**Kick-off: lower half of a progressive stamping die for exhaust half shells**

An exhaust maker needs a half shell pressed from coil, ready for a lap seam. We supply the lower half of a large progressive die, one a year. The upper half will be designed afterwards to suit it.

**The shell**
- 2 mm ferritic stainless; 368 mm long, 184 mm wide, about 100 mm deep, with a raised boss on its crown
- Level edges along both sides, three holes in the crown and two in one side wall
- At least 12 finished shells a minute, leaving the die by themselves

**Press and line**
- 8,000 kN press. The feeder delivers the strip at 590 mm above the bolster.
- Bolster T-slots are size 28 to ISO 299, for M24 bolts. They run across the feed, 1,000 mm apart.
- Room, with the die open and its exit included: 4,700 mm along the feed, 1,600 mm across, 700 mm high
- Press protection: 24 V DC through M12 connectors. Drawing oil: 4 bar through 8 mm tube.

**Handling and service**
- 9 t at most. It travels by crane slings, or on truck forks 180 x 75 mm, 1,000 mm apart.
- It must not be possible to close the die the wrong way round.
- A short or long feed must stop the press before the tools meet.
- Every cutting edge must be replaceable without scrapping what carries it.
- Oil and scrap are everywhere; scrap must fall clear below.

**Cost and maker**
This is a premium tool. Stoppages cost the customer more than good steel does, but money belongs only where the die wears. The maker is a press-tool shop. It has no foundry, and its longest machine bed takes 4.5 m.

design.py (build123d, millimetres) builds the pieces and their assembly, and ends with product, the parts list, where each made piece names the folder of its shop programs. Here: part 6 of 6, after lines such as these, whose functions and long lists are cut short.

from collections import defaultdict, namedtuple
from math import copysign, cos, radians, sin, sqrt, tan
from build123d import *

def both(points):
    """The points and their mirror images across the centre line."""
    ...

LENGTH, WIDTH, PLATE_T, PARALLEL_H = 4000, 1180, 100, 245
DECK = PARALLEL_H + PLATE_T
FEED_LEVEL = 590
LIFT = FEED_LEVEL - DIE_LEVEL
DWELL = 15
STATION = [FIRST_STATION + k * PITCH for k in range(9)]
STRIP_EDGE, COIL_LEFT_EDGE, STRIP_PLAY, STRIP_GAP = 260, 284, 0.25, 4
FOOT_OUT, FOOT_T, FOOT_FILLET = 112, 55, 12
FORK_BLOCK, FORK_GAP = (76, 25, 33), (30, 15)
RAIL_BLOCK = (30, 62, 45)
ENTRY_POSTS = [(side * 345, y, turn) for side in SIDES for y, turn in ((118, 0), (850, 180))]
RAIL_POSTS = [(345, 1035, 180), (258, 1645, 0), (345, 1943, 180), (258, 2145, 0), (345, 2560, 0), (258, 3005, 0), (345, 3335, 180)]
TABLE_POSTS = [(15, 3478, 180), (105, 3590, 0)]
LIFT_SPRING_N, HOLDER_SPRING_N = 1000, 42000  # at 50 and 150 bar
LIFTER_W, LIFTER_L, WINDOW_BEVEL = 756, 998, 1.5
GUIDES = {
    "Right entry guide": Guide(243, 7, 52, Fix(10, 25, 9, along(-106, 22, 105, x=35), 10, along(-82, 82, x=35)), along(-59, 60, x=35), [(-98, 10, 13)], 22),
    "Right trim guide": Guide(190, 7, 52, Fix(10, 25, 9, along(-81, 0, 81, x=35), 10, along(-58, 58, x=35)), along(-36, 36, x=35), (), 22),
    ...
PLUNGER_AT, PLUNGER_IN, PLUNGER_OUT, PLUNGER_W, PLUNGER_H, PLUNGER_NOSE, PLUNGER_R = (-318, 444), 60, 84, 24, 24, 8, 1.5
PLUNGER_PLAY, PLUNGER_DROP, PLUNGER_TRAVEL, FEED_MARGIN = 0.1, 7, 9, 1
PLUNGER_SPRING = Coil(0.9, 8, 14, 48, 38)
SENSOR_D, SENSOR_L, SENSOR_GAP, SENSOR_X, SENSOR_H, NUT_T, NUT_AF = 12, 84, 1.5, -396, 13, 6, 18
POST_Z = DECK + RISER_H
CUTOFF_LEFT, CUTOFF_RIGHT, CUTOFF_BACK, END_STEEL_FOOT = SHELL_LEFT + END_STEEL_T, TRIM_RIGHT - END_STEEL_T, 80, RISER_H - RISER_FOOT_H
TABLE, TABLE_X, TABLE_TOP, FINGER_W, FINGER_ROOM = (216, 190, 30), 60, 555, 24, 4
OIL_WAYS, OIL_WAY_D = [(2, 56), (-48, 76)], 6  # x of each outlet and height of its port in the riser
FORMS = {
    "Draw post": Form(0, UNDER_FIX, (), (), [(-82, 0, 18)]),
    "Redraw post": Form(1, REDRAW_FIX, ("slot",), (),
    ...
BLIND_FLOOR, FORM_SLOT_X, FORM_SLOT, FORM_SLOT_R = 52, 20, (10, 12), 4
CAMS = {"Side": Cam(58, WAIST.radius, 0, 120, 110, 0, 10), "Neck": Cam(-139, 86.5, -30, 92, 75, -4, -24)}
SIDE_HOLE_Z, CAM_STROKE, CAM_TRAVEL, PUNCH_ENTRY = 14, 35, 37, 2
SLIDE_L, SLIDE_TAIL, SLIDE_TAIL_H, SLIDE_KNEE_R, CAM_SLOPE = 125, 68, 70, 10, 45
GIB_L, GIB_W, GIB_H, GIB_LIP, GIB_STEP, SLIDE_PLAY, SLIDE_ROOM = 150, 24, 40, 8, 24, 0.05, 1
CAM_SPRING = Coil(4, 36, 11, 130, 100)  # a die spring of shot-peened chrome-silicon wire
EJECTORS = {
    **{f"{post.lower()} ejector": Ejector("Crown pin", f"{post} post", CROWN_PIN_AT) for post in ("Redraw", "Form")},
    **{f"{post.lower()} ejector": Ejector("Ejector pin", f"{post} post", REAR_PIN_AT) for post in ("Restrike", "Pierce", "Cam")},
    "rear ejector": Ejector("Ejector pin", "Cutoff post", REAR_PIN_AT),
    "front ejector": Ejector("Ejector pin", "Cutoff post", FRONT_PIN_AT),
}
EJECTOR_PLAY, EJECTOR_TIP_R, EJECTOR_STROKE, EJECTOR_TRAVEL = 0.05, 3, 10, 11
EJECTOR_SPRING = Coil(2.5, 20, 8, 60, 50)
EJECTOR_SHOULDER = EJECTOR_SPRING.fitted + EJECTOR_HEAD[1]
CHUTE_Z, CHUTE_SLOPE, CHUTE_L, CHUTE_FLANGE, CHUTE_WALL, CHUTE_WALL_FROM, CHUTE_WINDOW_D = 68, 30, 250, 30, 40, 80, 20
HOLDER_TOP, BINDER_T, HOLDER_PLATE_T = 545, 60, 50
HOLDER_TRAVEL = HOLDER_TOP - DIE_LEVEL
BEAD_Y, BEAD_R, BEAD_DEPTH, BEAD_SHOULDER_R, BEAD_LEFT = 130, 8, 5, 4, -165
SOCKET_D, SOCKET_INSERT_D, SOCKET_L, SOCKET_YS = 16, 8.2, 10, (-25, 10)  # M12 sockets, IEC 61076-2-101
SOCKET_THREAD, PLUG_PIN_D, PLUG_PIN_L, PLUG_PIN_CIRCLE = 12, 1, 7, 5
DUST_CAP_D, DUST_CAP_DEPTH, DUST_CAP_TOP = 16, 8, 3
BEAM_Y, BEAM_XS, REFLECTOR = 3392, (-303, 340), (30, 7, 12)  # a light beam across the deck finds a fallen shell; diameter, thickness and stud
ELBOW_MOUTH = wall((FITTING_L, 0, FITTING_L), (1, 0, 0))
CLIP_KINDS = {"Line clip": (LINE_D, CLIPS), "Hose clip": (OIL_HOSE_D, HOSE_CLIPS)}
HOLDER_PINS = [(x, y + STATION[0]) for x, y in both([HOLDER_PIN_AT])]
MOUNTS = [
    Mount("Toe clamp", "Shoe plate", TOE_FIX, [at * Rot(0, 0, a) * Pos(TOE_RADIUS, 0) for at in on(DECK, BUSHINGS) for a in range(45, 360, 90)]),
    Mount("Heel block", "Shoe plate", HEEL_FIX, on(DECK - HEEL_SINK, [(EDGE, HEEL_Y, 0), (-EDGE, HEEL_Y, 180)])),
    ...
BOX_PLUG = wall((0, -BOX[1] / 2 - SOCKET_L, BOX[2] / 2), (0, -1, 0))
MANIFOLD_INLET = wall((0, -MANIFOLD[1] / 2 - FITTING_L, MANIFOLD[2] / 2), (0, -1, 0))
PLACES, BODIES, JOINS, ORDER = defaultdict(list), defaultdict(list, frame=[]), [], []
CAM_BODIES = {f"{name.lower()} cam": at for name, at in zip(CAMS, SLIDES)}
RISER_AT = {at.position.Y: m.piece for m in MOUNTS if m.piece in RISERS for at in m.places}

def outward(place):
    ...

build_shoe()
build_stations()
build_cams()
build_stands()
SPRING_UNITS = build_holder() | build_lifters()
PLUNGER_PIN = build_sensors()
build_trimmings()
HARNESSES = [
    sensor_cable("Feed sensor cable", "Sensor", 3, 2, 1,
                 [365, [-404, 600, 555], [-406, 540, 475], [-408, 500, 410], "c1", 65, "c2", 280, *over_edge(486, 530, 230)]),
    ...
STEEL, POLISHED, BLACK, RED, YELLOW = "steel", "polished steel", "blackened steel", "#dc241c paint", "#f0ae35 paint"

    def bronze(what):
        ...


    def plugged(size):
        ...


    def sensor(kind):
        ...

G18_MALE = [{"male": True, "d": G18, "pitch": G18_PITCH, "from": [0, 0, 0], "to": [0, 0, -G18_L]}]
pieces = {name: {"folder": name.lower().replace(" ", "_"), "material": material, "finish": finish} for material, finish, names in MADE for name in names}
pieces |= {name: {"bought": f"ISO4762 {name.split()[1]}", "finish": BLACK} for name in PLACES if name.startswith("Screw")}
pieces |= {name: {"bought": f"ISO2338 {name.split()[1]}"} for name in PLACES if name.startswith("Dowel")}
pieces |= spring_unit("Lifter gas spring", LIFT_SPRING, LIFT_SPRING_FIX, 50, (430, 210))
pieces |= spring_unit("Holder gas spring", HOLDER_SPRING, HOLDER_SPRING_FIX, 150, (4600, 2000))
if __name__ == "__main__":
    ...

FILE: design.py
    pieces |= {
        "Bush": bronze("bush 40 x 50 x 80"),
        "Heel back plate": plugged("150 x 125 x 20"),
        "Heel side plate": plugged("48 x 125 x 20"),
        **{f"{name} cam plate": plugged(f"{cam.plate} x 50 x 10") for name, cam in CAMS.items()},
        "Wear plate": bronze("wear plate 100 x 48 x 10"),
        "Sole plate": bronze("wear plate 150 x 48 x 10"),
        "Cam gib": bronze("L-gib 32 x 40 x 150"),
        "Side punch": {"bought": "ISO 8020 B punch 8 x 50, point 6, hardened and ground", "material": "high-speed steel M2", "finish": POLISHED},
        "Stripper": {"bought": "urethane stripper 21 x 33 for an 8 punch", "material": "rubber PU", "finish": "black rubber"},
        "Bumper": {"bought": "urethane bumper ring 58 x 40 x 10", "material": "rubber PU", "finish": "yellow plastic"},
        "Sensor": sensor("flush 2 mm inductive proximity"),
        "Beam sensor": sensor("retro-reflective photoelectric"),
        "Exit sensor": sensor("diffuse photoelectric"),
        "Reflector": {"bought": "round reflector 30 with M12x1 stud", "material": "acrylic", "finish": "white plastic", "grams": 8,
                      "threads": [{"male": True, "d": SENSOR_D, "pitch": 1, "from": [0, 0, 0], "to": [0, 0, -REFLECTOR[2]]}]},
        "Sensor nut": {"bought": "ISO4035 M12x1"},
        "Junction box": {"bought": "sensor junction box 24 V, M12 sockets, unused ones capped", "material": "aluminium", "finish": "light grey paint", "grams": 450,
                         "threads": [{"male": True, "d": SOCKET_THREAD, "pitch": 1,
                                      "from": list((BOX_PLUG * Pos(0, 0, -SOCKET_L)).position), "to": list(BOX_PLUG.position)}]},
        "Dust cap": {"bought": "protective cap for M12 male connectors", "material": "nylon", "finish": "black plastic", "grams": 2,
                     "threads": [{"male": False, "d": SOCKET_THREAD, "pitch": 1, "from": [0, 0, -DUST_CAP_DEPTH], "to": [0, 0, 0]}]},
        **{kind: {"bought": f"P-clip {d} mm for M5", "material": "steel", "finish": "zinc steel", "grams": 2} for kind, (d, _) in CLIP_KINDS.items()},
        "Gas panel": {"bought": "nitrogen control panel with gauge, charging valve and burst disc", "material": "aluminium", "finish": "black paint", "grams": 1300},
        "Gas tee": {"bought": "swivel tee G1/8 for micro hose, unused port capped", "material": "steel", "finish": "zinc steel", "grams": 80, "threads": G18_MALE},
        "Oil manifold": {"bought": "two-way oil metering block with push-in fittings", "material": "aluminium", "finish": "aluminium", "grams": 200},
        "Oil seal": {"bought": "O-ring 8 x 2 NBR", "material": "rubber NBR", "finish": "black rubber"},
        "Oil fitting": {"bought": "push-in swivel elbow G1/8 for 8 mm tube", "material": "brass", "finish": "nickel", "grams": 15, "threads": G18_MALE},
    }

    def first(piece, body):
        return next(copy for copy in BODIES[body] if copy.startswith(f"{piece}-"))

    # Each lifter: the pieces that meet at the top of its travel, and at the bottom
    LIFTERS = {body: ([first("Bumper", body), "Shoe plate-1"], bottom) for body, bottom in (
        ("entry lifter", ["Entry lifter-1", "Bottoming pad-5"]),
        ("right rail", ["Right front rail-1", "Rail stop-1"]),
        ("left rail", ["Left front rail-1", "Rail stop-3"]),
        ("part lifter", ["Lifter table-1", "Table stop-1"]),
        ("blank holder", ["Holder plate-1", "Bottoming pad-1"]))}
    UNDER_RAIL = {"right rail": ("blank holder", "part lifter"), "left rail": ("blank holder",)}
    TRAVEL = {body: HOLDER_TRAVEL if body == "blank holder" else LIFT for body in LIFTERS}
    FORCE = {body: len(SPRING_UNITS[body]) * (HOLDER_SPRING_N if body == "blank holder" else LIFT_SPRING_N) for body in LIFTERS}
    GUIDED_AT = {"entry lifter": ENTRY_POSTS[0][:2], "right rail": RAIL_POSTS[2][:2], "left rail": both([RAIL_POSTS[2][:2]])[1],
                 "part lifter": TABLE_POSTS[0][:2], "blank holder": HOLDER_PINS[0]}

    def spring_ends(piece, number, coil, fixed, moving):
        at = PLACES[piece][number - 1]
        return {"copy": f"{piece}-{number}", "from": [fixed, list(at.position)], "to": [moving, list((at * Pos(0, 0, coil.fitted)).position)]}

    def mates(piece, name, face):
        return [[f"{piece}-{k}", name, list((at * face).position), outward(at * face)] for k, at in enumerate(PLACES[piece], 1)]

    # Cutting steels and the cams' punches are set to their mates, stock guides and the feed plunger to the strip, and screwed down.
    # Their dowel holes then guide the reamer that brings those of the soft host to size
    REAMED_THROUGH = sorted({(m.piece, m.host) for m in MOUNTS if m.piece.endswith(" steel") or m.piece in (*GUIDES, "Plunger housing")}
                            | {("Punch retainer", f"{name} cam slide") for name in CAMS})

    def ram_at(height):
        """All that moves, with the ram that far over its bottom. Holder and cams go with the ram; lifters and ejectors go with the strip, which dwells."""
        strip = max(height - DWELL, 0)
        return ({body: min(strip - travel, 0) for body, travel in (TRAVEL | dict.fromkeys(EJECTORS, EJECTOR_STROKE)).items()}
                | {"blank holder": min(height - HOLDER_TRAVEL, 0)} | dict.fromkeys(CAM_BODIES, max(CAM_STROKE - height, 0)))

    RAM_HEIGHTS, RAM_SECONDS = (LIFT + DWELL, HOLDER_TRAVEL, CAM_STROKE, DWELL + EJECTOR_STROKE, DWELL, 0), (0.4, 0.3, 0.1, 0.15, 0.35)

    product = {
        "name": "Large progressive stamping die, lower half",
        "yearly": 1,
        "part_of": "stamping press with the upper half of the die",
        "pieces": pieces,
        "bodies": dict(BODIES),
        "joins": JOINS,
        "tolerances": {"together": [list(pair) for pair in REAMED_THROUGH]},
        # The holder and the table's wing lie under the rails, and go down with them. The strip moves the plunger, and the upper half the cams and ejectors.
        "joints": [
            *({"name": body, "type": "slide", "on": "frame", "moves": body, "at": [*GUIDED_AT[body], DECK], "axis": [0, 0, 1], "range": [-TRAVEL[body], 0],
               **({"after": {other: -TRAVEL[other] for other in UNDER_RAIL[body]}} if body in UNDER_RAIL else {})} for body in LIFTERS),
            {"name": "feed plunger", "type": "slide", "on": "entry lifter", "moves": "feed plunger", "at": [*PLUNGER_AT, FEED_LEVEL + PLUNGER_H / 2],
             "axis": [-1, 0, 0], "range": [0, PLUNGER_TRAVEL]},
            *({"name": body, "type": "slide", "on": "frame", "moves": body, "at": list((at * Pos(0, -SLIDE_L / 2, GIB_STEP)).position),
               "axis": list(at.y_axis.direction), "range": [0, CAM_TRAVEL]} for body, at in CAM_BODIES.items()),
            *({"name": body, "type": "slide", "on": "frame", "moves": body, "at": list((at * Pos(0, 0, EJECTOR_SHOULDER)).position),
               "axis": [0, 0, 1], "range": [-EJECTOR_TRAVEL, 0]} for body, at in zip(EJECTORS, PLACES["Ejector spring"])),
        ],
        "stops": [
            *({"joint": body, "at": at, "between": pair} for body, pairs in LIFTERS.items() for at, pair in zip((0, -TRAVEL[body]), pairs)),
            *({"joint": "feed plunger", "at": at, "between": ["Feed plunger-1", PLUNGER_PIN]} for at in (0, PLUNGER_TRAVEL)),
            *({"joint": body, "at": at, "between": [copy, f"Cam stop-{k}"]} for k, body in enumerate(CAM_BODIES, 1)
              for at, copy in ((0, f"{body.capitalize()} slide-1"), (CAM_TRAVEL, f"Spring spool-{k}"))),
            *({"joint": body, "at": at, "between": [first(kind, body), f"{piece}-1"]} for body, (kind, post, _) in EJECTORS.items()
              for at, piece in ((0, post), (-EJECTOR_TRAVEL, RISER_AT[STATION[FORMS[post].station]]))),
        ],
        "springs": [
            spring_ends("Plunger spring", 1, PLUNGER_SPRING, "entry lifter", "feed plunger"),
            *(spring_ends("Cam spring", k, CAM_SPRING, "frame", body) for k, body in enumerate(CAM_BODIES, 1)),
            *(spring_ends("Ejector spring", k, EJECTOR_SPRING, "frame", body) for k, body in enumerate(EJECTORS, 1)),
        ],
        "bends": [[f"Stripper-{k + 1}", "Cam post-1"] for k in range(len(CAMS))],
        # The die has no powered axis: the press ram pushes the lifters down, and gas springs raise them, with 1.6 times the force when shut.
        "drives": [{"joint": body, "by": list(SPRING_UNITS[body][0]), "rated": FORCE[body], "peak": 1.6 * FORCE[body], "speed": 500, "brake": False} for body in LIFTERS],
        # The payloads are the strip that lies on each lifter
        "tools": [
            {"on": "Entry lifter-1", "at": [0, LIFTER_L / 2, FEED_LEVEL], "payload_kg": 15},
            {"on": "Right rear rail-1", "at": [STRIP_EDGE - 15, STATION[3], FEED_LEVEL], "payload_kg": 10},
            {"on": "Left rear rail-1", "at": [15 - STRIP_EDGE, STATION[3], FEED_LEVEL], "payload_kg": 10},
            {"on": "Rear binder-1", "at": [0, STATION[0] + BEAD_Y, HOLDER_TOP], "payload_kg": 2.5},
            {"on": "Lifter table-1", "at": [TABLE_X, STATION[7], TABLE_TOP], "payload_kg": 2.5},
        ],
        "harnesses": HARNESSES,
        "order": ORDER,
        "show": [
            {"move": {"feed plunger": PLUNGER_DROP}, "seconds": 0.2},
            {"move": {"feed plunger": 0}, "seconds": 0.1},
            *({"move": ram_at(height), "seconds": seconds, "steady": True}
              for height, seconds in zip(RAM_HEIGHTS[1:] + RAM_HEIGHTS[-2::-1], RAM_SECONDS + RAM_SECONDS[::-1])),
        ] * 2,
        "spec": {
            "size": [WIDTH + 2 * FOOT_OUT, round(FORK_BLOCK[2] + STATION[8] + CUTOFF_BACK + CHUTE_L * cos(radians(CHUTE_SLOPE))), FEED_LEVEL + RAIL_BLOCK[2]],
            "grams": 7_500_000,
            "volts": 24,
            "mates": [["Sensor bracket-1", "sensor bracket M12"], *mates("Junction box", "M12 male", BOX_PLUG), *mates("Oil manifold", "push-in 8", MANIFOLD_INLET)],
            "work": [{"drive": body, "by": "fluid", "out": body, "travel": TRAVEL[body], "rated": FORCE[body]} for body in LIFTERS],
            "flows": [{"of": "oil", "bar": 4, "in": list((at * ELBOW_MOUTH * Pos(0, 0, -2)).position), "out": [x, STATION[2], POST_Z + BLIND_FLOOR - 2], "bore": 4}
                      for at, (x, _) in zip(PLACES["Oil fitting"], OIL_WAYS)],
            "loads": [{"on": "Draw post-1", "newtons": 600_000, "way": [0, 0, -1]},
                      {"on": "Restrike post-1", "newtons": 1_000_000, "way": [0, 0, -1]},
                      {"on": "Slit steel-1", "newtons": 700_000, "way": [0, 0, -1]}],  # this one is spread along 900 of cutting edge
        },
    }
